**Hand-over after the customer visit: panel-mounted syringe pump**

The customer builds liquid-handling instruments and needs a syringe pump module that aspirates, dilutes and dispenses on command. It is an open-frame pump with a three-port valve. It goes inside their enclosure, with the syringe and valve at the front. They take 800 a year.

**Liquid side**
- 60 mm stroke, supplied with a 2.5 mL syringe. The same pump must drive syringes from 50 µL to 25 mL at up to 0.68 MPa.
- Plunger speed 0.01 to 60 mm/s. A full stroke is 6,000 steps, or 48,000 in fine mode. Lost steps must be reported.
- Change to the neighbouring port within 0.25 s.
- Water-based reagents and buffers at room temperature. No metal in the normal liquid path.
- Leaked liquid must stay away from the drive and electronics.
- Tubes are 3 mm outside. Tubes and syringe connect by 1/4-28 flat-bottom threads.
- Operators change the syringe and the valve from the front, with the pump in place.

**Fit**
- Four M4 fixings on 54.6 x 244.6 mm.
- Bay 75 mm wide and 280 mm high. At most 130 mm behind the panel's front face, without the mating plug, and 35 mm ahead of it, without tubes.
- No fixings of our own visible on the panel, apart from those of the valve and syringe.
- At most 2.6 kg.

**Electrical**
- 24 V DC, 30 W peak.
- 15-pin D-sub plug at the rear; RS-232, RS-485 and CAN; 15 selectable addresses.
- The host cuts the supply in an emergency, so no stop button is needed.

**Design reasoning**

Positions: x from the centre line, y back from the panel's front face, z up from the pump's underside, in mm.

**1. What the largest syringe asks**

25 mL over 60 mm is a piston area of 417 mm². At 0.68 MPa it pushes with 417 × 0.68 = 283 N. That sizes the drive, the arm and the valve's mounting. The supplied 2.5 mL syringe has a 7.28 bore (41.6 mm² × 60 mm = 2.5 mL) and pushes back with only 28 N.

The syringe's axis lies 18 ahead of the panel's front. A 25 mL bore is 23 across, so 6.5 remains for its glass and air, or 3 at its lower end, where the arm's drip collar rises behind it.

**2. Where the plunger motor goes**

- *In line under the screw:* the thrust bearings and lock nut end at z 16.5. A 55.3 long motor below them reaches z -38.8, so with the 253 high panel the pump is 292 high. The bay allows 280.
- *In line above the screw:* only 13.6 is free between the upper support and the valve motor.
- *Beside the screw, with a belt underneath:* this fits, and is chosen.

The belt also sets the speed. Driving a 2 mm lead directly takes 1,800 rpm at 60 mm/s. The motor gives 0.9 N m at 2.8 A in both phases, or 0.227 N m per ampere of peak current, so its back-EMF would be 0.227 × 188 = 43 V on a 24 V supply. With 40 teeth driving 20, one motor turn moves the plunger 4 mm. That is 900 rpm and 21 V.

A half step of the 1.8° motor is then 0.01 mm, or 6,000 a stroke. Sixteenth steps give 48,000.

**3. Enough thrust at 2 A**

The driver passes 2 A peak, so the motor gives 0.45 N m. At 4 mm a turn that is 707 N without losses.

- *Sliding screw, 8 x 2:* at about 37 % efficiency, 262 N. Too little.
- *Ball screw, 8 x 2:* at about 85 % for screw and belt, 600 N peak. We rate it at 450 N.

The plunger's line lies 33.5 ahead of the screw. The carriage therefore carries 283 × 33.5 = 9.5 N m. Its bronze bushes have centres 41.5 apart, which gives 228 N at each end, or 114 N a bush and 1.2 MPa. With friction of 0.1, the guides add 2 × 228 × 0.1 = 46 N. The need is 329 N plus seal drag, which loads the guides in the same way, so the rating leaves 104 N for the seal.

A matched angular-contact pair at the foot takes 700 N each way. The screw's upper end can slide in its bearing, so that one takes no thrust. Belt pull at peak torque is 0.45 N m / 12.7 mm = 35 N; the 6 mm belt's life at that pull is to be tested.

**4. A frame that lines itself up**

Two 8 mm hardened shafts pass through the bearing block, stand on the base and locate the upper support. The support is then screwed to the upright. In bearing block, carriage and upper support, the bores that have to agree are cut in one set-up.

Frame pieces and carriage are 6061-T6, milled and anodised black. At 800 a year a casting would need tooling and still need the same bores machined. The faceplate is laser-cut. Clinch standoffs hold it from behind, so its front stays clean.

The arm is one piece with the carriage, 10.5 wide and 7.5 high. At the start of its root radius, 18.7 from the plunger's line, 283 N gives a nominal stress of about 56 MPa, and 600 N about 119 MPa. Both are under half the yield strength of 6061-T6. Fatigue at the root, with its notch and the anodising, has yet to be worked out.

Liquid past the plunger seal can run down to the arm, and along it through the slot to the screw. A drip collar of FKM sheet, 18 across and 1.5 thick, is therefore stretched over the arm, 2 ahead of the panel. Water lies at most 3.8 deep on metal that it wets, and the collar stands out 5.25 above and below the arm, so the liquid drips off in front. The collar is wider than the slot and goes on after the faceplate.

**5. Choosing ports without holding power**

Two solenoid valves would draw current while held open, and old liquid would stand in the branch to whichever is shut. A rotary plug stays put without current, so it is chosen.

- A PTFE cone of 10° a side turns in a PP body. Its bent passage joins two neighbouring ports. Slanted passages bring the two tube ports to 33° each side of upright, although the plug's stops are 120° apart.
- A spring of 1.2 mm wire with two active coils presses it home: 17.7 N/mm × 2.8 mm = 50 N. Even if the pressure spreads to the seat's 9 mm mouth, that balances 50 / 63 = 0.79 MPa, against 0.68 required. Once the plug has bedded in by 0.3, 44 N and 0.70 MPa remain, which the spring's tolerance can use up, so it needs more load before release.
- A second stepper of the same type drives it directly. Turning needs an estimated 0.12 N m, against 0.35 rated.
- Liquid that passes the plug collects in the spring chamber and leaves by a drain tube ahead of the panel. An O-ring in a floating PTFE gland seals the stem behind it.

Two 3 mm dowels carry the syringe's thrust from the valve body into the upright. A reamed aluminium spacer backs them right up to the body.

**6. Knowing where the plunger is**

The carriage bears a code strip of 180 lines an inch, which gives 0.035 mm a count. A slipping stepper jumps four full steps, or 0.08 mm, so the slip shows. A steel flag gives home.

At the top of the stroke the seal is 0.4 from the insert. The carriage meets its stop after 0.2, before the seal touches at nominal sizes; the tolerances from stop to insert are still to be added up.

**7. One board, short leads**

The board stands on the right. It is notched round the plunger motor and passes where a fourth valve-motor standoff would stand, so there are three. Sensors, address switch and D-sub are soldered to it. Only two four-core motor leads remain, with plugs at both ends; the longer runs through a clip. The liquid lines are PTFE tubes, 3 x 1.5.

**Making**
- Milled 6061-T6: base, bearing block, bearing cap, upright, upper support, carriage.
- Laser-cut: faceplate, home flag, valve disc.
- Turned stainless steel: coupler, stem, retainer, standoffs, bearing collar, syringe cap, barrel ring, plunger rod and screw.
- Turned plastic: PP valve body; PTFE plug, gland, cap insert and plunger seal. Turned aluminium: valve spacer.
- Others: drain tube sawn, valve spring coiled, circuit board soldered.
- Bought: steppers, ball screw, shafts, bushes, bearings, belt and pulleys, glass tube, tube fittings, drip collar, sensors.

**Assembly**
1. Press the bushes into the carriage; fit ball nut and screw.
2. Fit the thrust bearings, screw, collar, lock nut and cap to the block.
3. Screw the block to the base; drop in the shafts; lock the upper support on them.
4. Add the upright. Tighten the support's screws with the carriage at the top.
5. Fit faceplate, drip collar, valve spacer, flag and code strip.
6. Fit the plunger motor, pulleys and belt, then the valve motor with coupler and disc.
7. Fit the board and leads.
8. Fit the valve, syringe and tubes.

For service, the syringe comes off by its cap and the plunger screw, and the valve by two M3 screws, all from the front.

**Check against the brief**
- Bay: met; 64.5 wide of 75, 253 high of 280, 116 of 130 behind the front face, 28.5 of 35 ahead. A 25 mL bore leaves 5.5 ahead for its glass.
- M4 pattern and hidden fixings: met; 4.5 holes on 54.6 x 244.6, standoffs clinched from behind.
- Mass: 2.2 to 2.3 kg estimated, of which the motors are 1.21 kg; to be weighed.
- 0.68 MPa with 25 mL: thrust met by calculation, if the seal drags with less than 104 N. The valve's dowels are unevenly placed, so one takes about 55 % and presses on the PP with 0.55 × 283 / (3 × 3.4) = 15 MPa; creep, and the plug's tightness at 0.68 MPa with more spring load, are to be tested. At 600 N it is 32 MPa, about all that PP bears, so the dowels must bear on more of it; until then the host must set the current to suit the syringe.
- Other syringe sizes: to be tested; only the 2.5 mL one is detailed, so the others must be drawn first.
- Speed: 0.01 mm/s is met as 8 fine steps a second; 60 mm/s is to be tested. With 21 V of back-EMF it does not come with full force; the motor's torque at 900 rpm must be worked out.
- 60 mm stroke: met; the hard stops lie 0.2 and 1 beyond it.
- Steps: met as commanded steps; accuracy is to be tested.
- Lost steps: sensed; the report to the host is to be tested. A shut line is not sensed: the plug lifts at an estimated 0.7 to 1.5 MPa, which with 2.5 mL is 29 to 62 N, below the lowest force setting of 180 N. A host that must know watches pressure or the drain; the customer is still to be asked whether theirs can.
- Port change: 120° at 600°/s takes 0.2 s, which leaves 0.05 s for ramps; to be tested.
- No metal in the liquid path, 3 mm tubes, 1/4-28 threads: met; PP, PTFE, ETFE and glass touch the liquid, and suit water-based reagents.
- Leaks: drained and sealed at the valve, to be tested; led off the arm by the drip collar at the syringe, to be tested with a leaking seal. The slot has no wiper, as the screw is greased through it, so a splash from a broken barrel is not kept out; that needs a slit wiper that comes off for greasing.
- Front service: met.
- 30 W and the three buses: to be tested. 450 N at 60 mm/s would take 450 × 0.06 / 0.85 = 32 W, so the controller must limit force at speed. Plug and 16-position address switch are provided. Bus terminators belong in the host's harness.
- 800 a year: suits these processes; not costed.

design.py (build123d, millimetres) builds the pieces and their assembly, and ends with product, the parts list, where each made piece names the folder of its shop programs. Its other words: bodies: what moves as one, the first standing still; joins: how the copies of a body hold; joints: a tree, each at 0 in the pose drawn; flexible: thin and springy; stops: copies that meet at the end of a range; couples: gears, screws, belts and cables; cables: drawn only; order: each copy with the way it comes from, and how far; show: about six seconds of the product at work; part_of: the larger machine; yearly: how many are made in a year; spec: the ratings, loads, sizes and flows of such a product; drives: what moves each axis; tools: tool points with their payload; unit: two parts of one bought reducer or screw. Part 1 of 3:

FILE: design.py
"""OEM syringe pump module: 60 mm stroke, three-port rotary valve, 2.5 mL syringe.

x runs to the right, y back from the faceplate's front, z up from its lower edge.
Flat pieces that stand upright are drawn lying in XY, turned pieces about Z.
"""
import math

from build123d import *


# ---- Fasteners and shop sizes
LEAD = 0.3  # lead-in chamfer of bores and spigots
PITCH = {2: 0.4, 2.5: 0.45, 3: 0.5, 4: 0.7}
CLEAR = {2: 2.2, 2.5: 2.7, 3: 3.4, 4: 4.5}
CAP_HEAD = {2.5: 4.5, 3: 5.5, 4: 7}  # ISO 4762
COUNTERBORE = {2.5: 4.8, 3: 6, 4: 7.5}
PAN_HEAD = {2: (4, 1.6), 2.5: (5, 2.1), 3: (5.6, 2.4)}  # ISO 7045
WASHER_T = 0.5
SPRING_WASHER_D, SPRING_WASHER_BORE, SPRING_WASHER_T, SPRING_WASHER_SPLIT = 6.2, 3.1, 0.8, 0.4  # DIN 127 B, M3
TAP_DEPTH = 8
DOWEL_D, DOWEL_PRESS_D = 3, 2.98
INNER_R = 2.5  # milled inside corners

# ---- Faceplate
PLATE_W, PLATE_H, PLATE_T = 64.5, 253, 3
MOUNT_D, MOUNT_PITCH = 4.5, (54.6, 244.6)
SLOT_W, SLOT_LOW, SLOT_HIGH = 12, 37.5, 128.5
SLOT_CHAMFER = 1  # on its rear edge, for the arm's root
VALVE_Z = 215
SYRINGE_Y = -18
ANCHOR_HEAD_D, ANCHOR_HEAD_T, ANCHOR_D, ANCHOR_L = 5.4, 2, 4.2, 6  # concealed-head standoff
ANCHOR_HOLE = 4.3
ANCHORS_LOW = [(s * 25.5, 30.5) for s in (-1, 1)]
ANCHORS_HIGH = [(s * 17.5, 182) for s in (-1, 1)]

# ---- Motors: NEMA 23 flange, holes on 47.14, pilot 38.1, shaft 6.35
MOTOR_W, MOTOR_L, MOTOR_HOLES, MOTOR_HOLE_D = 56.4, 55.3, 47.14, 4.5
MOTOR_FLANGE_T, MOTOR_STACK_FROM, MOTOR_STACK_TO = 5, 10.2, 44
MOTOR_PILOT_D, MOTOR_PILOT_H = 38.1, 1.6
MOTOR_SHAFT_D, MOTOR_SHAFT_L, SHAFT_FLAT = 6.35, 21, 0.5
MOTOR_SCALLOP, MOTOR_BORE = 18.7, 35
STACK_PACKS, STACK_SEAM_W, STACK_SEAM_DEPTH = 17, 0.8, 0.1  # the stack's packs of sheets, and the shallow seams between them
MOTOR_RECESS = (52, 19, 0.4)  # across the rear cap, for the rating plate
MOTOR_TIE_PITCH = 30
MOTOR_LEAD_AT, MOTOR_SOCKET_L = 32.4, 12  # lead socket: off the axis, length
PLUG_W, PLUG_T, PLUG_L, PLUG_IN = 11, 4.2, 8, 5
MOTOR_Y, MOTOR_LUG = 61, 38  # the lug on the rear cap carries the lead socket
LEAD_D, CLIP_W, CLIP_T, CLIP_L, CLIP_BORE, CLIP_AT = 3.2, 10, 1.2, 4, 3.4, (-6, 73)
VALVE_MOTOR_Y = 37

# ---- Base and bearing block
BASE_W, BASE_BACK, BASE_LOW, BASE_TOP = 59, 116, 11.5, 23.5
FOOT_W, FOOT_FROM, RIDGE_TOP = 8, 99.5, 25.5
REBATE_FROM, REBATE_Z, SCALLOP_D = 91, 19, 8
BELT_WAY_W, BELT_WAY_TOP, PULLEY_ROOM_W, PULLEY_ROOM_FROM = 24, 18.5, 32, 46
CAP_WAY_BACK, CAP_WAY_R = 29.5, 6.1  # room for the bearing cap
PILOT_SEAT_W, PILOT_SEAT_DEPTH, TENSION_TRAVEL = 38.2, 2, 1.5
BLOCK_BACK, BLOCK_H = 25, 14
BLOCK_TOP = BASE_TOP + BLOCK_H
TIE_SCREWS = [(s * 15.5, 7) for s in (-1, 1)]  # M4 through base and block into the upright
TIE_DOWELS = [(s * 21, 7) for s in (-1, 1)]
BLOCK_SCREWS = [(s * 20.3, 21.5) for s in (-1, 1)]
BLOCK_SCREW_SEAT, BLOCK_TAP, MOTOR_SCREW_SEAT, ANCHOR_SEAT = 17.7, 5.2, 16.5, 4
TIE_DOWEL_L, TIE_DOWEL_IN = 24, 5
MOTOR_SCREWS = [(i * MOTOR_HOLES / 2, MOTOR_Y + j * MOTOR_HOLES / 2) for i in (-1, 1) for j in (-1, 1)]

# ---- Screw drive
STROKE, STROKE_UP, OVERTRAVEL, TOP_OVERTRAVEL = 60, 20, 1, 0.2
SCREW_Y, SCREW_D, SCREW_LEAD = 15.5, 8, 2
SCREW_LOW, SCREW_END_D, LOCK_THREAD_FROM, LOCK_PITCH = 2.5, 5, 16.2, 0.75
THRUST_BEARING = (6, 17, 6, 9.6)  # 706A, a matched pair face to face, for 700 N each way: bore, outside, width, inner ring
TOP_BEARING = (5, 11, 5, 6.9)  # 685
THRUST_SEAT = 10
SCREW_SHOULDER = BASE_TOP + THRUST_SEAT
THRUST_LOW = SCREW_SHOULDER - 2 * THRUST_BEARING[2]
BEARING_CAP_W, BEARING_CAP_LIP, BEARING_CAP_HOLES, BEARING_CAP_TAP = 23.4, 3, 16.4, 6.5
BEARING_CAP_GAP = 0.4  # to the block: more than two rings can be under width, so the screws always clamp them
BEARING_CAP_SCREWS = [(i * BEARING_CAP_HOLES / 2, SCREW_Y + j * BEARING_CAP_HOLES / 2) for i in (-1, 1) for j in (-1, 1)]
BEARING_RELIEF_D, TOP_SEAT_D, TOP_RELIEF_D, TOP_RELIEF_L, TOP_FLOAT = 13.5, 10.985, 9, 7.5, 0.5
COLLAR_D, COLLAR_BORE, COLLAR_T, LOCK_NUT_T = 8.5, 6.1, 2, 3
NUT_D, NUT_PLAY, NUT_L, NUT_THREAD, NUT_NOSE, NUT_OUT, NUT_ROOM_D = 16, 0.02, 18, 14, 7.5, 4.5, 16.6  # nose M14 x 1
SHAFT_D, SHAFT_L, SHAFT_SET_AT = 8, 139, 4
SHAFTS = [(s * 15, 18.5) for s in (-1, 1)]
BUSH_D, BUSH_L = 11, 12  # ISO 2795
SCREW_TEETH, MOTOR_TEETH, BELT_TEETH = 20, 40, 76  # 4 mm of stroke to a turn of the motor
BELT_PITCH, BELT_W, BELT_BACK, PITCH_OFFSET, TOOTH_SUNK = 2, 6, 0.65, 0.254, 0.18  # 2GT
PULLEY_LOW, PULLEY_HUB_D, PULLEY_HUB_L, PULLEY_L, PULLEY_SET_AT = 2, 16, 5.5, 14, 2.8
PULLEY_FLANGE_D = {SCREW_TEETH: 16, MOTOR_TEETH: 28}

# ---- Carriage with its arm
CARRIAGE_Z, CARRIAGE_H = 80.5, 53.5
CARRIAGE_FRONT, CARRIAGE_NOSE_W = 3.7, 19
WING_W, WING_FRONT, WING_BACK, WING_R = 44, 11.6, 25.5, 6
PAD_LEFT, PAD_RIGHT, PAD_BACK, FENCE_BACK = -4.5, 15, 29.7, 31.2  # the home flag lies on the pad, along the fence
ARM_W, ARM_T, ARM_Z, ARM_EDGE_R, ARM_ROOT_R = 10.5, 7.5, 87.5, 1, 3
ARM_BORE_L, ARM_TAP = 10.5, 6  # from the cradle: the plunger screw's reamed seat, then its thread
DRIP_D, DRIP_T, DRIP_GAP, DRIP_NIP = 18, 1.5, 2, 0.04  # the arm's drip collar; the gap is to the faceplate, and its top stays below the grease window
GREASE_X, GREASE_W, GREASE_LOW, GREASE_HIGH = 4, 4.6, 104, 127
GREASE_R = 1.6  # the least that a mill reaches beside the arm
GREASE_STEP_LOW, GREASE_STEP = 99.7, 1.8  # the window's shallow lower end
NUT_SET_Z = 88
FLAG_SCREWS = [(10.5, 123), (10.5, 130.5)]
STRIP_T, STRIP_LEFT, STRIP_TIP, STRIP_LOW, STRIP_HIGH = 0.2, 6, 22.5, 96, 164
FLAG_T, FLAG_TAB_H, FLAG_TAP = 1.5, 3, 4.2

# ---- Upright and upper support
UPRIGHT_W, UPRIGHT_T, UPRIGHT_SADDLE = 50, 8, 231
UPRIGHT_BACK = PLATE_T + UPRIGHT_T
WINDOW_W, WINDOW_TOP = 21, 177
EAR_W, EAR_R, EAR_ROOT_R, EAR_BACK = 8.6, 0.7, 2.1, 19
# Three posts: the board passes where the fourth would stand.
POSTS = [(i * MOTOR_HOLES / 2, VALVE_Z + j * MOTOR_HOLES / 2) for i, j in ((-1, 1), (1, 1), (-1, -1))]
POST_D, POST_FLATS, POST_FLAT_L, POST_STUD_L = 8, 7, 11, 8
POST_L = VALVE_MOTOR_Y - EAR_BACK
SUPPORT_Z = CARRIAGE_Z + CARRIAGE_H + STROKE_UP + TOP_OVERTRAVEL
SHAFT_SEAT = BASE_TOP + SHAFT_L - SUPPORT_Z
SUPPORT_W, SUPPORT_H, TONGUE_W, TONGUE_FRONT, SUPPORT_SEAT = 49, 19, 15, 7.5, 4.5
SUPPORT_SCREWS = [(s * 15, 168) for s in (-1, 1)]

VALVE_D, VALVE_L, VALVE_SCREW_X = 28.5, 20, 11
SPACER_D, SPACER_T = 29, 5.5
SPIGOT_D, SPIGOT_L, SPIGOT_BORE, SPACER_SEAT, SPACER_RECESS_D, SPACER_RECESS = 14, 6, 12, 2.8, 16, 4.7
SPIGOT_PLAY = 0.1  # in the upright: the dowels locate the spacer
SPACER_SCREW_R, SPACER_SCREW_ANGLES = 11.3, (90, 230)
VALVE_DOWEL_R, VALVE_DOWEL_ANGLES = 11, (140, 300)  # they aim the syringe; uneven, so that the valve goes on one way only
VALVE_DOWEL_L, VALVE_DOWEL_IN, VALVE_DOWEL_HOLE, VALVE_DOWEL_DEPTH = 20, 4, 3.02, 5.5  # 0.02 of play in spacer and body: 0.05 degrees each way
VALVE_SCREWS = [(s * VALVE_SCREW_X, 0) for s in (-1, 1)]
PORT_AT = -SYRINGE_Y - SPACER_T  # from the body's rear face
PORT_LEAN = 33
PORT_ANGLES = (270, 90 + PORT_LEAN, 90 - PORT_LEAN)  # syringe, inlet, outlet
SEAT_ANGLES = (270, 150, 30)  # where their passages meet the plug
PORT_D, PORT_PITCH, PORT_CORE = 6.35, 25.4 / 28, 5.5  # 1/4-28 UNF, flat bottom
PORT_DEPTH, PORT_THREAD = 7.5, 6.1
PORT_SPOTS = [(7.2, 0.5), (9, 0.8), (9, 0.8)]  # spot faces: diameter, depth
PORT_WASHER_T, PORT_WASHER_BORE = 1.5, 2  # it fills what the tap leaves plain, so the fittings have thread to spare
PORT_FLOOR = VALVE_D / 2 - PORT_DEPTH
PORT_SEAT = PORT_FLOOR + PORT_WASHER_T
PASSAGE_D, PASSAGE_OFFSETS = 1.2, (0, 0.5, -0.5)  # off the middle of each floor, so that the drill clears the thread
CHAMBER_DEPTH, CHAMBER_THREAD, RETAINER_THREAD = 8.3, 6, 14  # M14 x 1
DRAIN_ANGLE, DRAIN_AT, DRAIN_BORE = 225, 7.2, 2  # from the spring chamber, ahead of the stem's seal
DRAIN_D, DRAIN_SEAT_D, DRAIN_L, DRAIN_IN = 3, 2.92, 9, 4  # its tube drips well left of the arm and the slot, and ends above the widest syringe's cap
SEAT_END, SEAT_END_D, SEAT_TAPER, SEAT_FLOOR = 16.5, 6.1, 10, 17.5
PLUG_AT, PLUG_END, PLUG_SLOT, PLUG_SLOT_L = 4.8, 15.6, 2, 3.4
PLUG_PASSAGE_D, BEDDING = 1.5, 0.15  # wider than the body's and set back: it stays fully open while the plug beds in by 0.3
KEY_OFFSET = 0.8  # of the stem's blade and tongue from the axis, so that each goes in one way only
STEM_D, STEM_FLANGE_D, STEM_FLANGE_T, STEM_L, BLADE_W, BLADE_L = 6, 10.2, 1, 17, 2.5, 6.5
TONGUE_D = 8  # well inside the seat's mouth of 9, so the plug can sink by over 1 with the spring on it
BLADE_LEAD, TONGUE_LEAD, KEY_LEAD_ANGLE = 1.2, 0.5, 30  # lengths of their lead-ins
SPRING_D, SPRING_WIRE, SPRING_L, SPRING_FREE = 9.2, 1.2, 6.5, 9.3
THRUST_WASHER_D, THRUST_WASHER_BORE = 10, 6.2
GLAND_D, GLAND_BORE, GLAND_L, STEM_FLOAT = 9.4, 6.1, 2.5, 0.3  # the gland floats with the stem, so far each way
STEM_ORING_BORE, STEM_ORING_AT = 4.5, 1.5  # behind the gland's front
RETAINER_HEAD_D, RETAINER_HEAD_L, RETAINER_L, RETAINER_FLATS = 15.6, 4.2, 5, 14
RETAINER_NOSE_D, RETAINER_MOUTH_L, RETAINER_FLOOR_T = 11.6, 2.5, 1
RETAINER_MOUTH_D, RETAINER_BORE, STEM_BORE = (d + 2 * STEM_FLOAT for d in (STEM_FLANGE_D, GLAND_D, STEM_D))
RETAINER_FLAT_L, RETAINER_RELIEF_D, RETAINER_RELIEF_L = 3, 12.6, 1.5
STEM_AT = PLUG_AT - STEM_FLANGE_T
SPRING_AT = STEM_AT - WASHER_T - SPRING_L
GLAND_AT = SPRING_AT - GLAND_L
RETAINER_END = GLAND_AT - RETAINER_FLOOR_T
COUPLER_BACK, COUPLER_D, COUPLER_HUB_L, COUPLER_NOSE_D, COUPLER_L = 33, 20, 12.7, 10, 31
COUPLER_SLOT_L, COUPLER_SET_AT = 7, 5
COUPLER_BORE_L = COUPLER_BACK - (VALVE_MOTOR_Y - MOTOR_SHAFT_L)  # its floor rests on the shaft's end
DISC_D, DISC_T, DISC_NOTCH_R, DISC_NOTCHES = 45, 0.8, 19, {0: 4, 120: 1.5, 240: 1.5}  # the wide notch is home
DISC_SCREW_R, DISC_SCREW_ANGLE, DISC_TAP = 7.4, 70, 4.5  # each side of the home notch, so the disc can't go on turned

# ---- Tubes and their fittings
TUBE_D, TUBE_BORE = 3, 1.5
FERRULE_D, FERRULE_BASE, FERRULE_L = 5.3, 1.6, 4
FITTING_L, FITTING_THREAD_L, FITTING_COLLAR_D, FITTING_HEX_AT, FITTING_HEX = 18.2, 9.6, 6.8, 11.2, 6
INLET_RUN = [(-28, 38), (-49, 54), (-72, 64), (-98, 67), (-122, 64)]  # from the valve's axis
OUTLET_RUN = [(25, 38), (42, 54), (60, 60), (84, 55), (99, 48), (114, 37)]

# ---- Syringe, 2.5 mL
BARREL_D, BARREL_BORE, BARREL_LOW, BARREL_TOP = 10.5, 7.28, 113, 197.2
BOND, GLASS_NIP, LIP_NIP = 0.1, 0.07, 0.05  # on the diameter: the glue gap round the barrel, and how tight the insert and the plunger's lips sit in it
CAP_D, CAP_Z, CAP_H, CAP_NECK_D, CAP_NECK_L, CAP_THREAD_L = 12.6, 193, 6.5, 4.8, 1.8, 4.2
CAP_FLUTES, FLUTE_D, FLUTE_DEPTH = 24, 2, 0.3
FLUTE_CIRCLE_R = (CAP_D + FLUTE_D) / 2 - FLUTE_DEPTH
CAP_L = VALVE_Z - PORT_SEAT - CAP_Z
INSERT_FLANGE_T, INSERT_STEM_D, SEAL_GAP = 0.8, 3, 0.4  # the gap is the seal's at the top of the stroke
RING_D, RING_H, RING_LIP, RING_BORE, RING_FLANGE_D, RING_FLANGE_T = 11.6, 3.3, 1, 7.5, 12.2, 1.2
ROD_D, ROD_EYE_D, ROD_LOW, ROD_EYE_L, ROD_EYE_FLAT = 6, 7, 83.5, 7.5, 0.4
ROD_CROSS_D, ROD_COUNTERSINK = 4.5, 0.6  # reamed
SEAL_Z, SEAL_SKIRT_D, SEAL_SKIRT_L, SEAL_LIPS_L = 162, 6.4, 5.8, 5.4
CONE_D, CONE_ANGLE = 6.6, 120  # the plunger's cone and the insert's hollow alike
CONE_H = CONE_D / 2 / math.tan(math.radians(CONE_ANGLE / 2))
SEAL_LIP_D = BARREL_BORE + LIP_NIP
SEAL_LIPS, SEAL_LIP_W, SEAL_GROOVE_D, SEAL_GROOVE_W = 6, 0.45, 6.8, 0.5
SEAL_GROOVES = [SEAL_SKIRT_L + SEAL_LIP_W + k * (SEAL_LIP_W + SEAL_GROOVE_W) for k in range(SEAL_LIPS - 1)]
SEAL_SHOULDER = SEAL_SKIRT_L + SEAL_LIPS_L
NECK_D, BARB_D, SKIRT_GAP = 3.8, 4.7, 0.2  # the gap lets the barb go fully home
SEAL_COLLAR_BORE, SEAL_COLLAR_L, SEAL_BORE, SEAL_DEPTH = NECK_D - 0.04, 3.5, 4.8, 10.2  # the collar as it is rolled in behind the barb
ORING_BORE, ORING_CORD, ORING_AT, ORING_GROOVE_D, ORING_GROOVE_W = 3, 1, 8, 3.1, 1.3
KNOB_D, KNOB_L, KNOB_DOME = 6.4, 7.4, 1.4
KNOB_PIN_D, KNOB_PIN_L, KNOB_SHANK, KNOB_THREAD = ROD_CROSS_D - 0.02, 15, 21.5, 5.5  # the thread has two turns to spare when the cone seats

# ---- Controller board, in (y, z); its outer face looks to the right
BOARD_X, BOARD_T = UPRIGHT_W / 2, 1.6
BOARD_OUTLINE = [(3.5, 44), (29, 44), (29, 81), (81, 81), (81, 38.5), (95, 38.5), (95, 19.4), (110, 19.4), (110, 182), (34.5, 182), (34.5, 225), (3.5, 225)]
BOARD_CORNER_R, BOARD_HOLE_D = 0.6, 3.2
BOARD_SCREWS = [(8, 47.8), (8, 162.3), (106.4, 22)]
BOARD_SPARE_HOLE = (106.4, 179)
BOARD_TAP, BOARD_REAR_TAP = 4.8, 6.5
SINK_AT, SINK_SIZE, SINK_FINS = (42.3, 98), (13, 10, 5.5), 5
DSUB_AT, DSUB_FACE, DSUB_HOLES = (100.9, 91), 110, 33.3  # DA-15
SOCKETS = {"valve": (100.5, 175.2), "plunger": (105.4, 154.8)}  # JST XH, four pins
SOCKET_H = 7
ADDRESS_AT, OPTIONS_AT = (103, 125), (103, 140)
ENCODER_SIZE, SLOTTED_SWITCH_SIZE = (7.6, 7.5, 9, 1.8, 1.8), (6.4, 4.2, 5.4, 3, 1.4)  # width, thickness, height, gap, floor
ENCODER_AT = (PAD_BACK + STRIP_T / 2, 120)
HOME_AT = (PAD_BACK + STRIP_T + FLAG_T / 2, STRIP_HIGH + STROKE_UP + 3)
INDEX_AT = (COUPLER_BACK - COUPLER_HUB_L - DISC_T / 2, VALVE_Z)

UP = (Align.CENTER, Align.CENTER, Align.MIN)
DOWN = (Align.CENTER, Align.CENTER, Align.MAX)


# ---- Features that many pieces share
def polar(r, angle):
    return r * math.cos(math.radians(angle)), r * math.sin(math.radians(angle))


def at_height(points, z):
    return [(x, y, z) for x, y in points]


def on_valve_axis(points):
    return [(x, y + VALVE_Z) for x, y in points]


def span(x0, x1, y0, y1):
    """Corners of a rectangle."""
    return [(x0, y0), (x1, y0), (x1, y1), (x0, y1)]


def block(x0, x1, y0, y1, z0, z1, mode=Mode.ADD):
    with Locations((x0, y0, z0)):
        Box(x1 - x0, y1 - y0, z1 - z0, align=Align.MIN, mode=mode)


def drill(points, out, d, depth, lead=0.0, point=False):
    """Holes from points on a face whose normal is out; flat bottomed unless they end in the drill's point."""
    with Locations(*[Plane(p, z_dir=out) for p in points]):
        Cylinder(d / 2, depth, align=DOWN, mode=Mode.SUBTRACT)
        if lead:
            Cone(d / 2, d / 2 + lead, lead, align=DOWN, mode=Mode.SUBTRACT)
        if point:
            with Locations((0, 0, -depth)):
                Cone(0, d / 2, 0.3 * d, align=DOWN, mode=Mode.SUBTRACT)


def core_depth(m, depth):
    return depth + 2 * PITCH[m]


def tap(points, out, m, depth, through=False):
    drill(points, out, m, depth)
    if not through:
        drill(points, out, m - PITCH[m], core_depth(m, depth), point=True)


def turned(profile, mode=Mode.ADD):
    """Revolves (diameter, z) points about Z."""
    with BuildSketch(Plane.XZ, mode=Mode.PRIVATE) as section:
        Polygon(*[(d / 2, z) for d, z in profile], align=None)
    revolve(section.sketch, Axis.Z, mode=mode)


def ring(outside, bore, length, lead=0.0):
    with BuildPart() as part:
        Cylinder(outside / 2, length, align=UP)
        if lead:
            chamfer(part.edges().filter_by(GeomType.CIRCLE), lead)
        if bore:
            Cylinder(bore / 2, length, align=UP, mode=Mode.SUBTRACT)
    return part.part


def rounded(corners):
    """A face from (x, y) or (x, y, radius) corners."""
    with BuildSketch() as outline:
        Polygon(*[c[:2] for c in corners], align=None)
        for x, y, r in (c for c in corners if len(c) == 3):
            fillet(outline.vertices().sort_by_distance((x, y, 0))[0], r)
    return outline.sketch


def mirrored(right):
    """A closed outline from its right half."""
    return right + [(-c[0], *c[1:]) for c in reversed(right)]


def raise_outline(corners, z0, z1, mode=Mode.ADD):
    extrude(Pos(0, 0, z0) * rounded(corners), z1 - z0, dir=(0, 0, 1), mode=mode)


# ---- Frame
def make_faceplate():
    """z = 0 is the back."""
    with BuildPart() as part:
        with BuildSketch():
            with Locations((0, PLATE_H / 2)):
                Rectangle(PLATE_W, PLATE_H)
                with GridLocations(*MOUNT_PITCH, 2, 2):
                    Circle(MOUNT_D / 2, mode=Mode.SUBTRACT)
            with Locations((0, (SLOT_LOW + SLOT_HIGH) / 2)):
                SlotOverall(SLOT_HIGH - SLOT_LOW, SLOT_W, rotation=90, mode=Mode.SUBTRACT)
            with Locations((0, VALVE_Z)):
                Circle(SPIGOT_D / 2 + 0.2, mode=Mode.SUBTRACT)
                with Locations(*VALVE_SCREWS, *SPACER_SCREWS, *VALVE_DOWELS):
                    Circle(CLEAR[3] / 2, mode=Mode.SUBTRACT)
        extrude(amount=PLATE_T)
        chamfer(part.faces().sort_by(Axis.Z)[0].inner_wires().sort_by(SortBy.LENGTH)[-1].edges(), SLOT_CHAMFER)
        drill(at_height(ANCHORS_LOW + ANCHORS_HIGH, 0), (0, 0, -1), ANCHOR_HEAD_D, ANCHOR_HEAD_T)
    return part.part


BASE_OUTLINE = span(-BASE_W / 2, BASE_W / 2, PLATE_T, BASE_BACK)
FEET = [span(x, x + FOOT_W, FOOT_FROM, BASE_BACK) for x in (-BASE_W / 2, BASE_W / 2 - FOOT_W)]
RIDGE = span(-BASE_W / 2, BOARD_X, FOOT_FROM, BASE_BACK)
REBATE = [(BOARD_X, REBATE_FROM, INNER_R), (BASE_W, REBATE_FROM), (BASE_W, 2 * BASE_BACK), (BOARD_X, 2 * BASE_BACK)]
CAP_WAY = mirrored([(BELT_WAY_W / 2, -BELT_WAY_W / 2), (BELT_WAY_W / 2, CAP_WAY_BACK, CAP_WAY_R)])
PULLEY_ROOM_TO = MOTOR_Y + TENSION_TRAVEL / 2


def make_base():
    with BuildPart() as part:
        raise_outline(BASE_OUTLINE, BASE_LOW, BASE_TOP)
        for foot in FEET:
            raise_outline(foot, 0, BASE_LOW)
        raise_outline(RIDGE, BASE_TOP, RIDGE_TOP)
        raise_outline(REBATE, REBATE_Z, RIDGE_TOP, Mode.SUBTRACT)
        with BuildSketch(Plane.XY.offset(BASE_LOW)):  # belt way, open to the front
            Rectangle(BELT_WAY_W, 2 * MOTOR_Y)
            with Locations((0, (PULLEY_ROOM_FROM + PULLEY_ROOM_TO) / 2)):
                SlotCenterToCenter(PULLEY_ROOM_TO - PULLEY_ROOM_FROM, PULLEY_ROOM_W, rotation=90)
        extrude(amount=BELT_WAY_TOP - BASE_LOW, mode=Mode.SUBTRACT)
        raise_outline(CAP_WAY, BELT_WAY_TOP, BASE_TOP, Mode.SUBTRACT)
        for width, depth in ((PILOT_SEAT_W, PILOT_SEAT_DEPTH), (BELT_WAY_W, BASE_TOP - BELT_WAY_TOP)):
            with BuildSketch(Plane.XY.offset(BASE_TOP)):  # the motor slides to tension the belt
                with Locations((0, MOTOR_Y)):
                    SlotCenterToCenter(TENSION_TRAVEL, width, rotation=90)
            extrude(amount=-depth, mode=Mode.SUBTRACT)
        up = (0, 0, 1)
        drill(at_height(TIE_SCREWS, BASE_TOP), up, CLEAR[4], BASE_TOP)
        drill(at_height(TIE_DOWELS, BASE_TOP), up, DOWEL_D, BASE_TOP, LEAD)
        drill(at_height(MOTOR_SCREWS + BLOCK_SCREWS, BASE_TOP), up, CLEAR[3], BASE_TOP)
        drill(at_height(BLOCK_SCREWS, BLOCK_SCREW_SEAT), up, COUNTERBORE[3], BLOCK_SCREW_SEAT)
        drill(at_height(MOTOR_SCREWS, MOTOR_SCREW_SEAT), up, COUNTERBORE[3], MOTOR_SCREW_SEAT)
        drill([(BASE_W / 2, *BOARD_SCREWS[2])], (1, 0, 0), SCALLOP_D, BASE_W / 2 - BOARD_X)
        tap([(BOARD_X, *BOARD_SCREWS[2])], (1, 0, 0), 3, BOARD_REAR_TAP)
    return part.part


BOSS_H = SCREW_Y + BEARING_CAP_W / 2 - BLOCK_BACK  # behind the bearings
BLOCK_OUTLINE = mirrored([(BASE_W / 2, PLATE_T), (BASE_W / 2, BLOCK_BACK), (BEARING_CAP_W / 2 + BOSS_H, BLOCK_BACK, 4.5), (BEARING_CAP_W / 2, BLOCK_BACK + BOSS_H, 2)])
NUT_STOP_DEPTH = BLOCK_TOP - (CARRIAGE_Z - NUT_OUT + STROKE_UP - STROKE - OVERTRAVEL)


def make_bearing_block():
    """The guide shafts pass through it and stand on the base."""
    with BuildPart() as part:
        raise_outline(BLOCK_OUTLINE, 0, BLOCK_H)
        up, down = (0, 0, 1), (0, 0, -1)
        drill([(0, SCREW_Y, 0)], down, THRUST_BEARING[1], THRUST_SEAT, LEAD)
        drill([(0, SCREW_Y, 0)], down, BEARING_RELIEF_D, BLOCK_H)
        drill([(0, SCREW_Y, BLOCK_H)], up, NUT_ROOM_D, NUT_STOP_DEPTH)  # its floor is the lower hard stop
        drill(at_height(SHAFTS, BLOCK_H), up, SHAFT_D, BLOCK_H, LEAD)
        drill(at_height(TIE_SCREWS, 0), down, CLEAR[4], BLOCK_H)
        drill(at_height(TIE_DOWELS, 0), down, DOWEL_PRESS_D, BLOCK_H, LEAD)
        tap(at_height(BLOCK_SCREWS, 0), down, 3, BLOCK_TAP)
        tap(at_height(BEARING_CAP_SCREWS, 0), down, 2.5, BEARING_CAP_TAP)
        front = [(x, PLATE_T, z - BASE_TOP) for x, z in ANCHORS_LOW]
        drill(front, (0, -1, 0), ANCHOR_HOLE, ANCHOR_L + 0.5, LEAD)
        drill(front, (0, -1, 0), CLEAR[3], BLOCK_BACK)
        drill([(x, BLOCK_BACK, z) for x, _, z in front], (0, 1, 0), COUNTERBORE[3], ANCHOR_SEAT)
    return part.part


BEARING_CAP_Z = THRUST_LOW - BEARING_CAP_LIP
BEARING_CAP_T = BASE_TOP - BEARING_CAP_GAP - BEARING_CAP_Z
BEARING_CAP_RECESS_D = THRUST_BEARING[1] + 0.1
BEARING_CAP_OUTLINE = [(*c, (BEARING_CAP_W - BEARING_CAP_HOLES) / 2) for c in span(-BEARING_CAP_W / 2, BEARING_CAP_W / 2, SCREW_Y - BEARING_CAP_W / 2, SCREW_Y + BEARING_CAP_W / 2)]


def make_bearing_cap():
    """It centres on the lower outer ring and presses it to the upper one, which gives the pair its preload."""
    with BuildPart() as part:
        raise_outline(BEARING_CAP_OUTLINE, 0, BEARING_CAP_T)
        axis, up = [(0, SCREW_Y, BEARING_CAP_T)], (0, 0, 1)
        drill(axis, up, BEARING_CAP_RECESS_D, BEARING_CAP_T - BEARING_CAP_LIP, LEAD)
        drill(axis, up, BEARING_RELIEF_D, BEARING_CAP_T)
        drill(at_height(BEARING_CAP_SCREWS, BEARING_CAP_T), up, CLEAR[2.5], BEARING_CAP_T)
    return part.part


EARS = [[(*c, EAR_R) for c in span(x - EAR_W / 2, x + EAR_W / 2, z - EAR_W / 2, z + EAR_W / 2)] for x, z in POSTS]
EAR_H = EAR_BACK - UPRIGHT_BACK


def upright_outline():
    side, tip, inner = UPRIGHT_W / 2, POSTS[1][0] + EAR_W / 2, POSTS[1][0] - EAR_W / 2
    ear = lambda z: [(side, z - EAR_W / 2, EAR_ROOT_R), (tip, z - EAR_W / 2, EAR_R), (tip, z + EAR_W / 2, EAR_R)]
    leg = [(WINDOW_W / 2, WINDOW_TOP, 4.5), (WINDOW_W / 2, BLOCK_TOP), (side, BLOCK_TOP)]
    head = ear(POSTS[1][1]) + [(inner, POSTS[1][1] + EAR_W / 2, EAR_R), (inner, UPRIGHT_SADDLE, 4.5)]
    left = leg + ear(POSTS[2][1]) + [(side, POSTS[2][1] + EAR_W / 2, EAR_ROOT_R)] + head
    return leg + head + [(-c[0], *c[1:]) for c in reversed(left)]


def make_upright():
    """z = 0 is the back; the ears for the valve motor's standoffs rise from it."""
    with BuildPart() as part:
        raise_outline(upright_outline(), 0, UPRIGHT_T)
        for ear in EARS:
            raise_outline(ear, -EAR_H, 0)
        front, back = (0, 0, 1), (0, 0, -1)
        drill([(0, VALVE_Z, UPRIGHT_T)], front, SPIGOT_D, UPRIGHT_T, LEAD)
        drill(at_height(ANCHORS_HIGH, UPRIGHT_T), front, ANCHOR_HOLE, UPRIGHT_T, LEAD)
        drill(at_height(on_valve_axis(VALVE_DOWELS), UPRIGHT_T), front, DOWEL_PRESS_D, UPRIGHT_T, LEAD)
        for points, m in ((on_valve_axis(VALVE_SCREWS), 3), (on_valve_axis(SPACER_SCREWS), 2.5), (SUPPORT_SCREWS, 4)):
            tap(at_height(points, 0), back, m, UPRIGHT_T, through=True)
        tap(at_height(POSTS, -EAR_H), back, 4, POST_STUD_L + 1.5)
        tap([(x, BLOCK_TOP, UPRIGHT_BACK - y) for x, y in TIE_SCREWS], (0, -1, 0), 4, TAP_DEPTH + 2.5)
        drill([(x, BLOCK_TOP, UPRIGHT_BACK - y) for x, y in TIE_DOWELS], (0, -1, 0), DOWEL_D, TIE_DOWEL_IN + 1, LEAD, point=True)
        tap([(BOARD_X, z, UPRIGHT_BACK - y) for y, z in BOARD_SCREWS[:2]], (1, 0, 0), 3, BOARD_TAP)
    return part.part


SUPPORT_OUTLINE = mirrored([(TONGUE_W / 2, TONGUE_FRONT, 0.6), (TONGUE_W / 2, UPRIGHT_BACK, 2.6), (SUPPORT_W / 2, UPRIGHT_BACK), (SUPPORT_W / 2, BLOCK_BACK, 1)])


def make_upper_support():
    """It takes its place from the guide shafts and is then screwed to the upright. Its top is closed; its underside is the upper hard stop."""
    with BuildPart() as part:
        raise_outline(SUPPORT_OUTLINE, 0, SUPPORT_H)
        down = (0, 0, -1)
        drill([(0, SCREW_Y, 0)], down, TOP_SEAT_D, TOP_BEARING[2], LEAD)
        drill([(0, SCREW_Y, 0)], down, TOP_RELIEF_D, TOP_RELIEF_L, point=True)
        drill(at_height(SHAFTS, 0), down, SHAFT_D, SHAFT_SEAT, LEAD)
        for side, (x, y) in zip((-1, 1), SHAFTS):
            tap([(side * SUPPORT_W / 2, y, SHAFT_SET_AT)], (side, 0, 0), 3, SUPPORT_W / 2 - abs(x), through=True)
        back = [(x, BLOCK_BACK, z - SUPPORT_Z) for x, z in SUPPORT_SCREWS]
        drill(back, (0, 1, 0), CLEAR[4], BLOCK_BACK)
        drill(back, (0, 1, 0), COUNTERBORE[4], SUPPORT_SEAT)
    return part.part


POST_PROFILE = [(0, -POST_STUD_L), (3, -POST_STUD_L), (4, 0.5 - POST_STUD_L), (4, -1.5), (3, -1.5), (3, 0), (POST_D - 2 * LEAD, 0), (POST_D, LEAD), (POST_D, POST_L - LEAD), (POST_D - 2 * LEAD, POST_L), (0, POST_L)]


def make_motor_standoff():
    with BuildPart() as part:
        turned(POST_PROFILE)
        tap([(0, 0, POST_L)], (0, 0, 1), 4, TAP_DEPTH + 0.5)
        for y in (POST_FLATS / 2, -POST_FLATS / 2 - POST_D):
            block(-POST_D, POST_D, y, y + POST_D, 0, POST_FLAT_L, Mode.SUBTRACT)
    return part.part


# ---- Plunger drive
def grease_window(low):
    return [(*c, GREASE_R) for c in span(GREASE_X - GREASE_W / 2, GREASE_X + GREASE_W / 2, low - CARRIAGE_Z, GREASE_HIGH - CARRIAGE_Z)]


def make_carriage():
    """The arm is of one piece with it and cradles the plunger's eye."""
    arm = ARM_Z - CARRIAGE_Z
    with BuildPart() as part:
        block(-CARRIAGE_NOSE_W / 2, CARRIAGE_NOSE_W / 2, CARRIAGE_FRONT, WING_FRONT, 0, CARRIAGE_H)
        raise_outline([(*c, WING_R) for c in span(-WING_W / 2, WING_W / 2, WING_FRONT, WING_BACK)], 0, CARRIAGE_H)
        block(PAD_LEFT, PAD_RIGHT, WING_BACK, PAD_BACK, 0, CARRIAGE_H)
        block(PAD_LEFT, STRIP_LEFT, PAD_BACK, FENCE_BACK, 0, CARRIAGE_H)
        with BuildSketch(Plane.XZ.offset(-CARRIAGE_FRONT)):
            with Locations((0, arm)):
                RectangleRounded(ARM_W, ARM_T, ARM_EDGE_R)
        extrude(amount=CARRIAGE_FRONT - SYRINGE_Y)
        fillet(part.faces().filter_by(Plane.XZ).sort_by(Axis.Y)[1].inner_wires()[0].edges(), ARM_ROOT_R)
        up, down = (0, 0, 1), (0, 0, -1)
        drill([(0, SYRINGE_Y, 0)], down, ROD_EYE_D, CARRIAGE_H)
        drill([(0, SYRINGE_Y, arm)], (0, -1, 0), ROD_CROSS_D, ROD_EYE_D / 2 + ARM_BORE_L)
        tap([(0, SYRINGE_Y + ROD_EYE_D / 2 + ARM_BORE_L, arm)], (0, -1, 0), 3, ARM_TAP)
        drill([(0, SCREW_Y, 0)], down, NUT_D, NUT_L - NUT_OUT, LEAD)
        drill([(0, SCREW_Y, 0)], down, NUT_THREAD, NUT_L - NUT_OUT + NUT_NOSE + 1.5)
        drill([(0, SCREW_Y, 0)], down, NUT_THREAD - 1, CARRIAGE_H)
        drill(at_height(SHAFTS, 0), down, BUSH_D, CARRIAGE_H, LEAD)
        drill(at_height(SHAFTS, CARRIAGE_H), up, BUSH_D, 1, LEAD)
        for low, floor in ((GREASE_LOW, SCREW_Y), (GREASE_STEP_LOW, CARRIAGE_FRONT + GREASE_STEP)):  # window for greasing the screw
            extrude(Plane.XZ * rounded(grease_window(low)), floor, dir=(0, 1, 0), mode=Mode.SUBTRACT)
        tap([(0, FENCE_BACK, NUT_SET_Z - CARRIAGE_Z)], (0, 1, 0), 3, FENCE_BACK - SCREW_Y, through=True)
        tap([(x, PAD_BACK, z - CARRIAGE_Z) for x, z in FLAG_SCREWS], (0, 1, 0), 2.5, FLAG_TAP)
    return part.part


def make_drip_collar():
    """As it sits, stretched over the arm; z = 0 is its rear face. It keeps what leaks from the syringe out of the slot."""
    with BuildPart() as part:
        with BuildSketch():
            Circle(DRIP_D / 2)
            RectangleRounded(ARM_W - DRIP_NIP, ARM_T - DRIP_NIP, ARM_EDGE_R, mode=Mode.SUBTRACT)
        extrude(amount=DRIP_T)
    return part.part


FLAG_TAB = HOME_AT[1] - STROKE_UP
FLAG_OUTLINE = [(STRIP_LEFT, STRIP_LOW, 1), (PAD_RIGHT, STRIP_LOW, 1), (PAD_RIGHT, FLAG_TAB - FLAG_TAB_H / 2, 1), (STRIP_TIP, FLAG_TAB - FLAG_TAB_H / 2, 0.5), (STRIP_TIP, FLAG_TAB + FLAG_TAB_H / 2, 0.5), (STRIP_LEFT, FLAG_TAB + FLAG_TAB_H / 2, 1)]


def make_home_flag():
    """It also backs the code strip."""
    with BuildPart() as part:
        raise_outline(FLAG_OUTLINE, 0, FLAG_T)
        drill(at_height(FLAG_SCREWS, 0), (0, 0, -1), CLEAR[2.5], FLAG_T)
    return part.part


def make_code_strip():
    with BuildPart() as part:
        raise_outline(span(STRIP_LEFT, STRIP_TIP, STRIP_LOW, STRIP_HIGH), 0, STRIP_T)
        drill(at_height(FLAG_SCREWS, 0), (0, 0, -1), CLEAR[2.5], STRIP_T)
    return part.part


def make_bearing_collar():
    return ring(COLLAR_D, COLLAR_BORE, COLLAR_T)


def make_ball_screw():
    """z = 0 is the shoulder that bears on the thrust bearings."""
    low, thread, top = (z - SCREW_SHOULDER for z in (SCREW_LOW, LOCK_THREAD_FROM, SUPPORT_Z - TOP_FLOAT))
    end = top + TOP_FLOAT + TOP_BEARING[2] + 1
    with BuildPart() as part:
        turned([(0, low), (SCREW_END_D - 0.6, low), (SCREW_END_D, low + LEAD), (SCREW_END_D, thread), (THRUST_BEARING[0], thread), (THRUST_BEARING[0], 0), (SCREW_D, 0), (SCREW_D, top),
                (TOP_BEARING[0], top), (TOP_BEARING[0], end - LEAD), (TOP_BEARING[0] - 0.6, end), (0, end)])
        with BuildSketch(Plane.XZ):  # the ball track as rings
            with Locations(*[(SCREW_D / 2 + 0.1, z) for z in range(3, int(top) - 1, SCREW_LEAD)]):
                Circle(0.7)
        revolve(axis=Axis.Z, mode=Mode.SUBTRACT)
        block(-SCREW_D, SHAFT_FLAT - SCREW_END_D / 2, -SCREW_D, SCREW_D, low, low + 8, Mode.SUBTRACT)
    return part.part


def make_ball_nut():
    with BuildPart() as part:
        body = NUT_D - NUT_PLAY  # it centres the nut in the carriage
        turned([(SCREW_D + 0.1, 0), (body - 0.6, 0), (body, LEAD), (body, NUT_L), (NUT_THREAD, NUT_L), (NUT_THREAD, NUT_L + NUT_NOSE - 0.6), (NUT_THREAD - 1.2, NUT_L + NUT_NOSE), (SCREW_D + 0.1, NUT_L + NUT_NOSE)])
        for x in (7, -7 - NUT_D):  # spanner flats
            block(x, x + NUT_D, -NUT_D, NUT_D, 0, NUT_OUT - 1, Mode.SUBTRACT)
    return part.part


def pulley_r(teeth):
    return teeth * BELT_PITCH / (2 * math.pi) - PITCH_OFFSET


def make_pulley(teeth, bore):
    flange = 0.8
    with BuildPart() as part:
        with BuildSketch(Plane.XY.offset(PULLEY_HUB_L)):
            Circle(pulley_r(teeth))
            with PolarLocations(pulley_r(teeth) - TOOTH_SUNK, teeth):
                Circle(0.6, mode=Mode.SUBTRACT)
        extrude(amount=PULLEY_L - PULLEY_HUB_L)
        Cylinder(PULLEY_HUB_D / 2, PULLEY_HUB_L, align=UP)
        with Locations((0, 0, PULLEY_HUB_L), (0, 0, PULLEY_L - flange)):
            Cylinder(PULLEY_FLANGE_D[teeth] / 2, flange, align=UP)
        drill([(0, 0, PULLEY_L)], (0, 0, 1), bore, PULLEY_L, LEAD)
        drill([(-PULLEY_HUB_D / 2, 0, PULLEY_SET_AT)], (-1, 0, 0), 3, PULLEY_HUB_D / 2)
    return part.part


def belt_half(over):
    """The right half of a line round both pulleys, so far over their tips: from before the screw's axis to behind the motor's."""
    centres, small, large = MOTOR_Y - SCREW_Y, pulley_r(SCREW_TEETH) + over, pulley_r(MOTOR_TEETH) + over
    lean = -math.degrees(math.asin((large - small) / centres))
    leaves, meets = Vector(polar(small, lean)), Vector(polar(large, lean)) + (0, centres)
    with BuildLine() as half:
        RadiusArc((0, -small), leaves, -small)
        Line(leaves, meets)
        RadiusArc(meets, (0, centres + large), -large)
    return half.wire()


def make_belt():
    pitch_line, back, inside = (belt_half(over) for over in (PITCH_OFFSET, BELT_BACK, 0.02))
    along = [2 * k / BELT_TEETH for k in range(BELT_TEETH // 2 + 1)]
    teeth = [pitch_line @ t + (pitch_line % t).rotate(Axis.Z, 90) * (PITCH_OFFSET + TOOTH_SUNK) for t in along]
    with BuildPart() as part:
        with BuildSketch():
            for half, mode in ((back, Mode.ADD), (inside, Mode.SUBTRACT)):
                make_face([*half.edges(), *half.mirror(Plane.YZ).edges()], mode=mode)
            with Locations(*teeth, *[(-p.X, p.Y) for p in teeth[1:-1]]):
                Circle(0.5)
        extrude(amount=BELT_W)
    return part.part


# ---- Stepper motor: z = 0 is the flange's face, the shaft points up, the lead socket to -y
def motor_section():
    with BuildSketch() as section:
        Rectangle(MOTOR_W, MOTOR_W)
        with GridLocations(2 * MOTOR_SCALLOP + MOTOR_W, 2 * MOTOR_SCALLOP + MOTOR_W, 2, 2):
            RectangleRounded(MOTOR_W, MOTOR_W, 5.2, mode=Mode.SUBTRACT)
        fillet([v for v in section.vertices() if max(abs(v.X), abs(v.Y)) > MOTOR_W / 2 - 0.01], 3.2)
    return section.sketch


def make_motor_front_cap():
    with BuildPart() as part:
        with BuildSketch():
            RectangleRounded(MOTOR_W, MOTOR_W, 4.5)
        extrude(amount=-MOTOR_FLANGE_T)
        chamfer(part.edges().group_by(Axis.Z)[-1], 0.6)
        extrude(Pos(0, 0, -MOTOR_FLANGE_T) * motor_section(), MOTOR_FLANGE_T - MOTOR_STACK_FROM)
        Cylinder(MOTOR_PILOT_D / 2, MOTOR_PILOT_H, align=UP)
        with GridLocations(MOTOR_HOLES, MOTOR_HOLES, 2, 2):
            Cylinder(MOTOR_HOLE_D / 2, MOTOR_FLANGE_T, align=DOWN, mode=Mode.SUBTRACT)
        drill([(0, 0, MOTOR_PILOT_H)], (0, 0, 1), 8.06, MOTOR_L)
    return part.part


def make_motor_stator():
    pitch = (MOTOR_STACK_TO - MOTOR_STACK_FROM) / STACK_PACKS
    with BuildPart() as pack:
        extrude(motor_section(), pitch)
        for end in (0, -1):
            face = pack.faces().sort_by(Axis.Z)[end]
            chamfer(face.edges(), STACK_SEAM_DEPTH, STACK_SEAM_W / 2, reference=face)
    with BuildPart() as part:
        with Locations(*[(0, 0, k * pitch - MOTOR_STACK_TO) for k in range(STACK_PACKS)]):
            add(pack.part)
        drill([(0, 0, 0)], (0, 0, 1), MOTOR_BORE, MOTOR_L)
    return part.part

def make_motor_rear_cap():
    with BuildPart() as part:
        extrude(Pos(0, 0, -MOTOR_STACK_TO) * motor_section(), MOTOR_STACK_TO - MOTOR_L)
        fillet(part.edges().group_by(Axis.Z)[0], 1)
        block(-11, 11, -MOTOR_LUG, 1.5 - MOTOR_W / 2, -MOTOR_L, -MOTOR_STACK_TO)
        drill([(0, 0, 0)], (0, 0, 1), 8.06, MOTOR_L)
        with Locations((0, 0, -MOTOR_L)):
            Box(*MOTOR_RECESS, align=UP, mode=Mode.SUBTRACT)
            with GridLocations(MOTOR_TIE_PITCH, MOTOR_TIE_PITCH, 2, 2):  # tie screws
                Cylinder(PAN_HEAD[3][0] / 2, 1, align=UP, mode=Mode.SUBTRACT)
    return part.part


def make_motor_socket():
    mouth = MOTOR_SOCKET_L - MOTOR_STACK_TO
    with BuildPart() as part:
        block(-10, 10, -MOTOR_LEAD_AT - 4.6, -MOTOR_W / 2, -MOTOR_STACK_TO, mouth)
        with Locations((0, -MOTOR_LEAD_AT, mouth)):
            plug_pocket()
    return part.part


def make_motor_rotor():
    with BuildPart() as part:
        core, front, rear = MOTOR_BORE - 0.5, -MOTOR_STACK_FROM - 0.05, 0.05 - MOTOR_STACK_TO
        turned([(0, 1 - MOTOR_L), (8, 1 - MOTOR_L), (8, rear), (core, rear), (core, front), (8, front), (8, 1), (MOTOR_SHAFT_D, 1),
                (MOTOR_SHAFT_D, MOTOR_SHAFT_L - LEAD), (MOTOR_SHAFT_D - 0.6, MOTOR_SHAFT_L), (0, MOTOR_SHAFT_L)])
        block(-8, SHAFT_FLAT - MOTOR_SHAFT_D / 2, -8, 8, MOTOR_SHAFT_L - 15, MOTOR_SHAFT_L, Mode.SUBTRACT)
    return part.part


def plug_pocket():
    """The keyed mouth of a JST XH socket."""
    Box(PLUG_W - 0.04, PLUG_T - 0.04, PLUG_IN, align=DOWN, mode=Mode.SUBTRACT)
    with Locations((0, -PLUG_T / 2)):
        Box(3, 1, PLUG_IN, align=DOWN, mode=Mode.SUBTRACT)


def make_lead_plug():
    """z = 0 is the socket's mouth."""
    with BuildPart() as part:
        with Locations((0, 0, -PLUG_IN)):
            Box(PLUG_W, PLUG_T, PLUG_L, align=UP)
            with Locations((0, -PLUG_T / 2)):
                Box(3, 1, PLUG_L, align=UP)
        with Locations((0, 0, PLUG_L - PLUG_IN)):
            Box(PLUG_W + 1.4, PLUG_T, 1, align=DOWN)
    return part.part


def make_lead_clip():
    """z = 0 is its sticky back; the lead snaps in, and runs along y."""
    with BuildPart() as part:
        Box(CLIP_W, CLIP_W, CLIP_T, align=UP)
        with BuildSketch(Plane.XZ):
            with Locations((0, CLIP_T + CLIP_BORE / 2)):
                Circle(CLIP_BORE / 2 + 1)
                Circle(CLIP_BORE / 2, mode=Mode.SUBTRACT)
                Rectangle(0.8 * LEAD_D, CLIP_BORE, align=(Align.CENTER, Align.MIN), mode=Mode.SUBTRACT)
        extrude(amount=CLIP_L / 2, both=True)
    return part.part


# ---- Valve: z = 0 is the body's rear face, +z its front
SPACER_SCREWS = [polar(SPACER_SCREW_R, a) for a in SPACER_SCREW_ANGLES]
VALVE_DOWELS = [polar(VALVE_DOWEL_R, a) for a in VALVE_DOWEL_ANGLES]
DRAIN_MOUTH, DRAIN_WAY = (*polar(VALVE_D / 2, DRAIN_ANGLE), DRAIN_AT), (*polar(1, DRAIN_ANGLE), 0)
DISC_SCREWS = [polar(DISC_SCREW_R, s * DISC_SCREW_ANGLE) for s in (-1, 1)]


def seat_d(z):
    return SEAT_END_D + 2 * (SEAT_END - z) * math.tan(math.radians(SEAT_TAPER))


def passage(k):
    """From port k's floor to the plug's seat: start, direction outward, length."""
    start = Vector(PORT_FLOOR, PASSAGE_OFFSETS[k], PORT_AT).rotate(Axis.Z, PORT_ANGLES[k])
    end = Vector(*polar(seat_d(PORT_AT) / 2, SEAT_ANGLES[k]), PORT_AT)
    return start, (start - end).normalized(), (start - end).length


VALVE_PROFILE = [(0, 0), (VALVE_D - 2 * LEAD, 0), (VALVE_D, LEAD), (VALVE_D, VALVE_L - LEAD), (VALVE_D - 2 * LEAD, VALVE_L), (0, VALVE_L)]
SEAT_PROFILE = [(0, CHAMBER_DEPTH), (seat_d(CHAMBER_DEPTH), CHAMBER_DEPTH), (SEAT_END_D, SEAT_END), (SEAT_END_D, SEAT_FLOOR), (0, SEAT_FLOOR)]


def make_valve_body():
    """Two dowels in the upright locate it. What passes the plug leaves the spring chamber by the drain."""
    with BuildPart() as part:
        turned(VALVE_PROFILE)
        drill([(0, 0, 0)], (0, 0, -1), RETAINER_THREAD - 1, CHAMBER_DEPTH)
        drill([(0, 0, 0)], (0, 0, -1), RETAINER_THREAD, CHAMBER_THREAD)
        turned(SEAT_PROFILE, Mode.SUBTRACT)
        drill(at_height(VALVE_SCREWS, 0), (0, 0, -1), 3.2, VALVE_L)
        drill(at_height(VALVE_DOWELS, 0), (0, 0, -1), VALVE_DOWEL_HOLE, VALVE_DOWEL_DEPTH, LEAD)
        drill([DRAIN_MOUTH], DRAIN_WAY, DRAIN_SEAT_D, DRAIN_IN, LEAD, point=True)
        drill([DRAIN_MOUTH], DRAIN_WAY, DRAIN_BORE, VALVE_D / 2 - seat_d(CHAMBER_DEPTH) / 2)
        for k, angle in enumerate(PORT_ANGLES):
            for d, depth in (PORT_SPOTS[k], (PORT_D, PORT_THREAD), (PORT_CORE, PORT_DEPTH)):
                drill([(*polar(VALVE_D / 2, angle), PORT_AT)], (*polar(1, angle), 0), d, depth)
            start, out, length = passage(k)
            drill([start + out], out, PASSAGE_D, length + 2.5)
    return part.part


def make_drain_tube():
    """The host may push a waste hose onto it."""
    return ring(DRAIN_D, DRAIN_BORE, DRAIN_L)


PLUG_D, PLUG_PASSAGE_AT = seat_d(PLUG_AT), PORT_AT - BEDDING
PLUG_PROFILE = [(0, PLUG_AT), (PLUG_D, PLUG_AT), (seat_d(PLUG_END - LEAD), PLUG_END - LEAD), (seat_d(PLUG_END) - 0.6, PLUG_END), (0, PLUG_END)]
PLUG_DRILLED = PLUG_D / 2 + 0.3


def make_valve_plug():
    """A plain cone, so nothing but the seat stops it. Its bent passage joins two neighbouring ports."""
    with BuildPart() as part:
        turned(PLUG_PROFILE)
        for angle in SEAT_ANGLES[:2]:
            drill([(*polar(PLUG_D / 2, angle), PLUG_PASSAGE_AT)], (*polar(1, angle), 0), PLUG_PASSAGE_D, PLUG_DRILLED, point=True)
        with Locations((KEY_OFFSET, 0, PLUG_AT)):
            Box(PLUG_SLOT, 2 * PLUG_D, PLUG_SLOT_L, align=UP, mode=Mode.SUBTRACT)
    return part.part


TONGUE_T, TONGUE_H, BLADE_T = PLUG_SLOT - 0.05, PLUG_SLOT_L - 0.1, BLADE_W - 0.05
STEM_TOP = STEM_FLANGE_T + TONGUE_H
STEM_PROFILE = [(0, -STEM_L), (STEM_D - 1, -STEM_L), (STEM_D, 0.5 - STEM_L), (STEM_D, 0), (STEM_FLANGE_D, 0), (STEM_FLANGE_D, STEM_FLANGE_T), (TONGUE_D, STEM_FLANGE_T), (TONGUE_D, STEM_TOP), (0, STEM_TOP)]
STEM_GROOVE = [SPRING_AT - STEM_ORING_AT - STEM_AT + s * ORING_GROOVE_W / 2 for s in (-1, 1)]
KEY_SLOPE = math.tan(math.radians(KEY_LEAD_ANGLE))


def flat_key(plane, thickness, root, tip, lead):
    """Cuts both flanks of a blade that lies off the axis, with a lead-in at its tip."""
    for s in (-1, 1):
        flank, out = KEY_OFFSET + s * thickness / 2, s * STEM_FLANGE_D
        waste = [(flank, root), (flank, tip - math.copysign(lead, tip - root)), (flank - s * lead * KEY_SLOPE, tip), (out, tip), (out, root)]
        extrude(plane * rounded(waste), STEM_FLANGE_D, both=True, mode=Mode.SUBTRACT)


def make_valve_stem():
    """z = 0 is the flange's rear face. Its tongue in the plug and its blade in the coupler lie crosswise, so it takes up the motor's offset."""
    with BuildPart() as part:
        turned(STEM_PROFILE)
        turned(span(STEM_ORING_BORE, STEM_FLANGE_D, *STEM_GROOVE), Mode.SUBTRACT)
        flat_key(Plane.XZ, TONGUE_T, STEM_FLANGE_T, STEM_TOP, TONGUE_LEAD)
        flat_key(Plane.YZ, BLADE_T, BLADE_L - STEM_L, -STEM_L, BLADE_LEAD)
    return part.part


def make_valve_spring():
    """Its ends are closed and ground, so that it lies flat on the PTFE washer and gland."""
    return ring(SPRING_D, SPRING_D - 2 * SPRING_WIRE, SPRING_L)


def make_valve_gland():
    """The stem's O-ring seals in its bore, and the spring seals its rear face on the retainer's floor."""
    with BuildPart() as part:
        Cylinder(GLAND_D / 2, GLAND_L, align=UP)
        drill([(0, 0, GLAND_L)], (0, 0, 1), GLAND_BORE, GLAND_L, LEAD)
    return part.part


RETAINER_PROFILE = [(0, RETAINER_END), (RETAINER_NOSE_D - 2 * LEAD, RETAINER_END), (RETAINER_NOSE_D, RETAINER_END + LEAD), (RETAINER_NOSE_D, -RETAINER_HEAD_L),
                    (RETAINER_HEAD_D, -RETAINER_HEAD_L), (RETAINER_HEAD_D, 0), (RETAINER_RELIEF_D, 0), (RETAINER_RELIEF_D, RETAINER_RELIEF_L),
                    (RETAINER_THREAD, RETAINER_RELIEF_L), (RETAINER_THREAD, RETAINER_L - 0.6), (RETAINER_THREAD - 1.2, RETAINER_L), (0, RETAINER_L)]


def make_valve_retainer():
    """Its head seals on the body's rear face, and is clear of the spacer all round."""
    with BuildPart() as part:
        turned(RETAINER_PROFILE)
        drill([(0, 0, RETAINER_L)], (0, 0, 1), RETAINER_MOUTH_D, RETAINER_MOUTH_L, LEAD)
        drill([(0, 0, RETAINER_L)], (0, 0, 1), RETAINER_BORE, RETAINER_L - GLAND_AT)
        drill([(0, 0, GLAND_AT)], (0, 0, 1), STEM_BORE, RETAINER_FLOOR_T)
        for s in (-1, 1):
            with Locations((0, s * (RETAINER_FLATS + 4) / 2, -RETAINER_HEAD_L)):
                Box(RETAINER_HEAD_D, 4, RETAINER_FLAT_L, align=UP, mode=Mode.SUBTRACT)
    return part.part


SPACER_PROFILE = [(0, -SPIGOT_L), (SPIGOT_D - SPIGOT_PLAY - 2 * LEAD, -SPIGOT_L), (SPIGOT_D - SPIGOT_PLAY, LEAD - SPIGOT_L), (SPIGOT_D - SPIGOT_PLAY, 0), (SPACER_D, 0), (SPACER_D, SPACER_T - LEAD), (SPACER_D - 2 * LEAD, SPACER_T), (0, SPACER_T)]
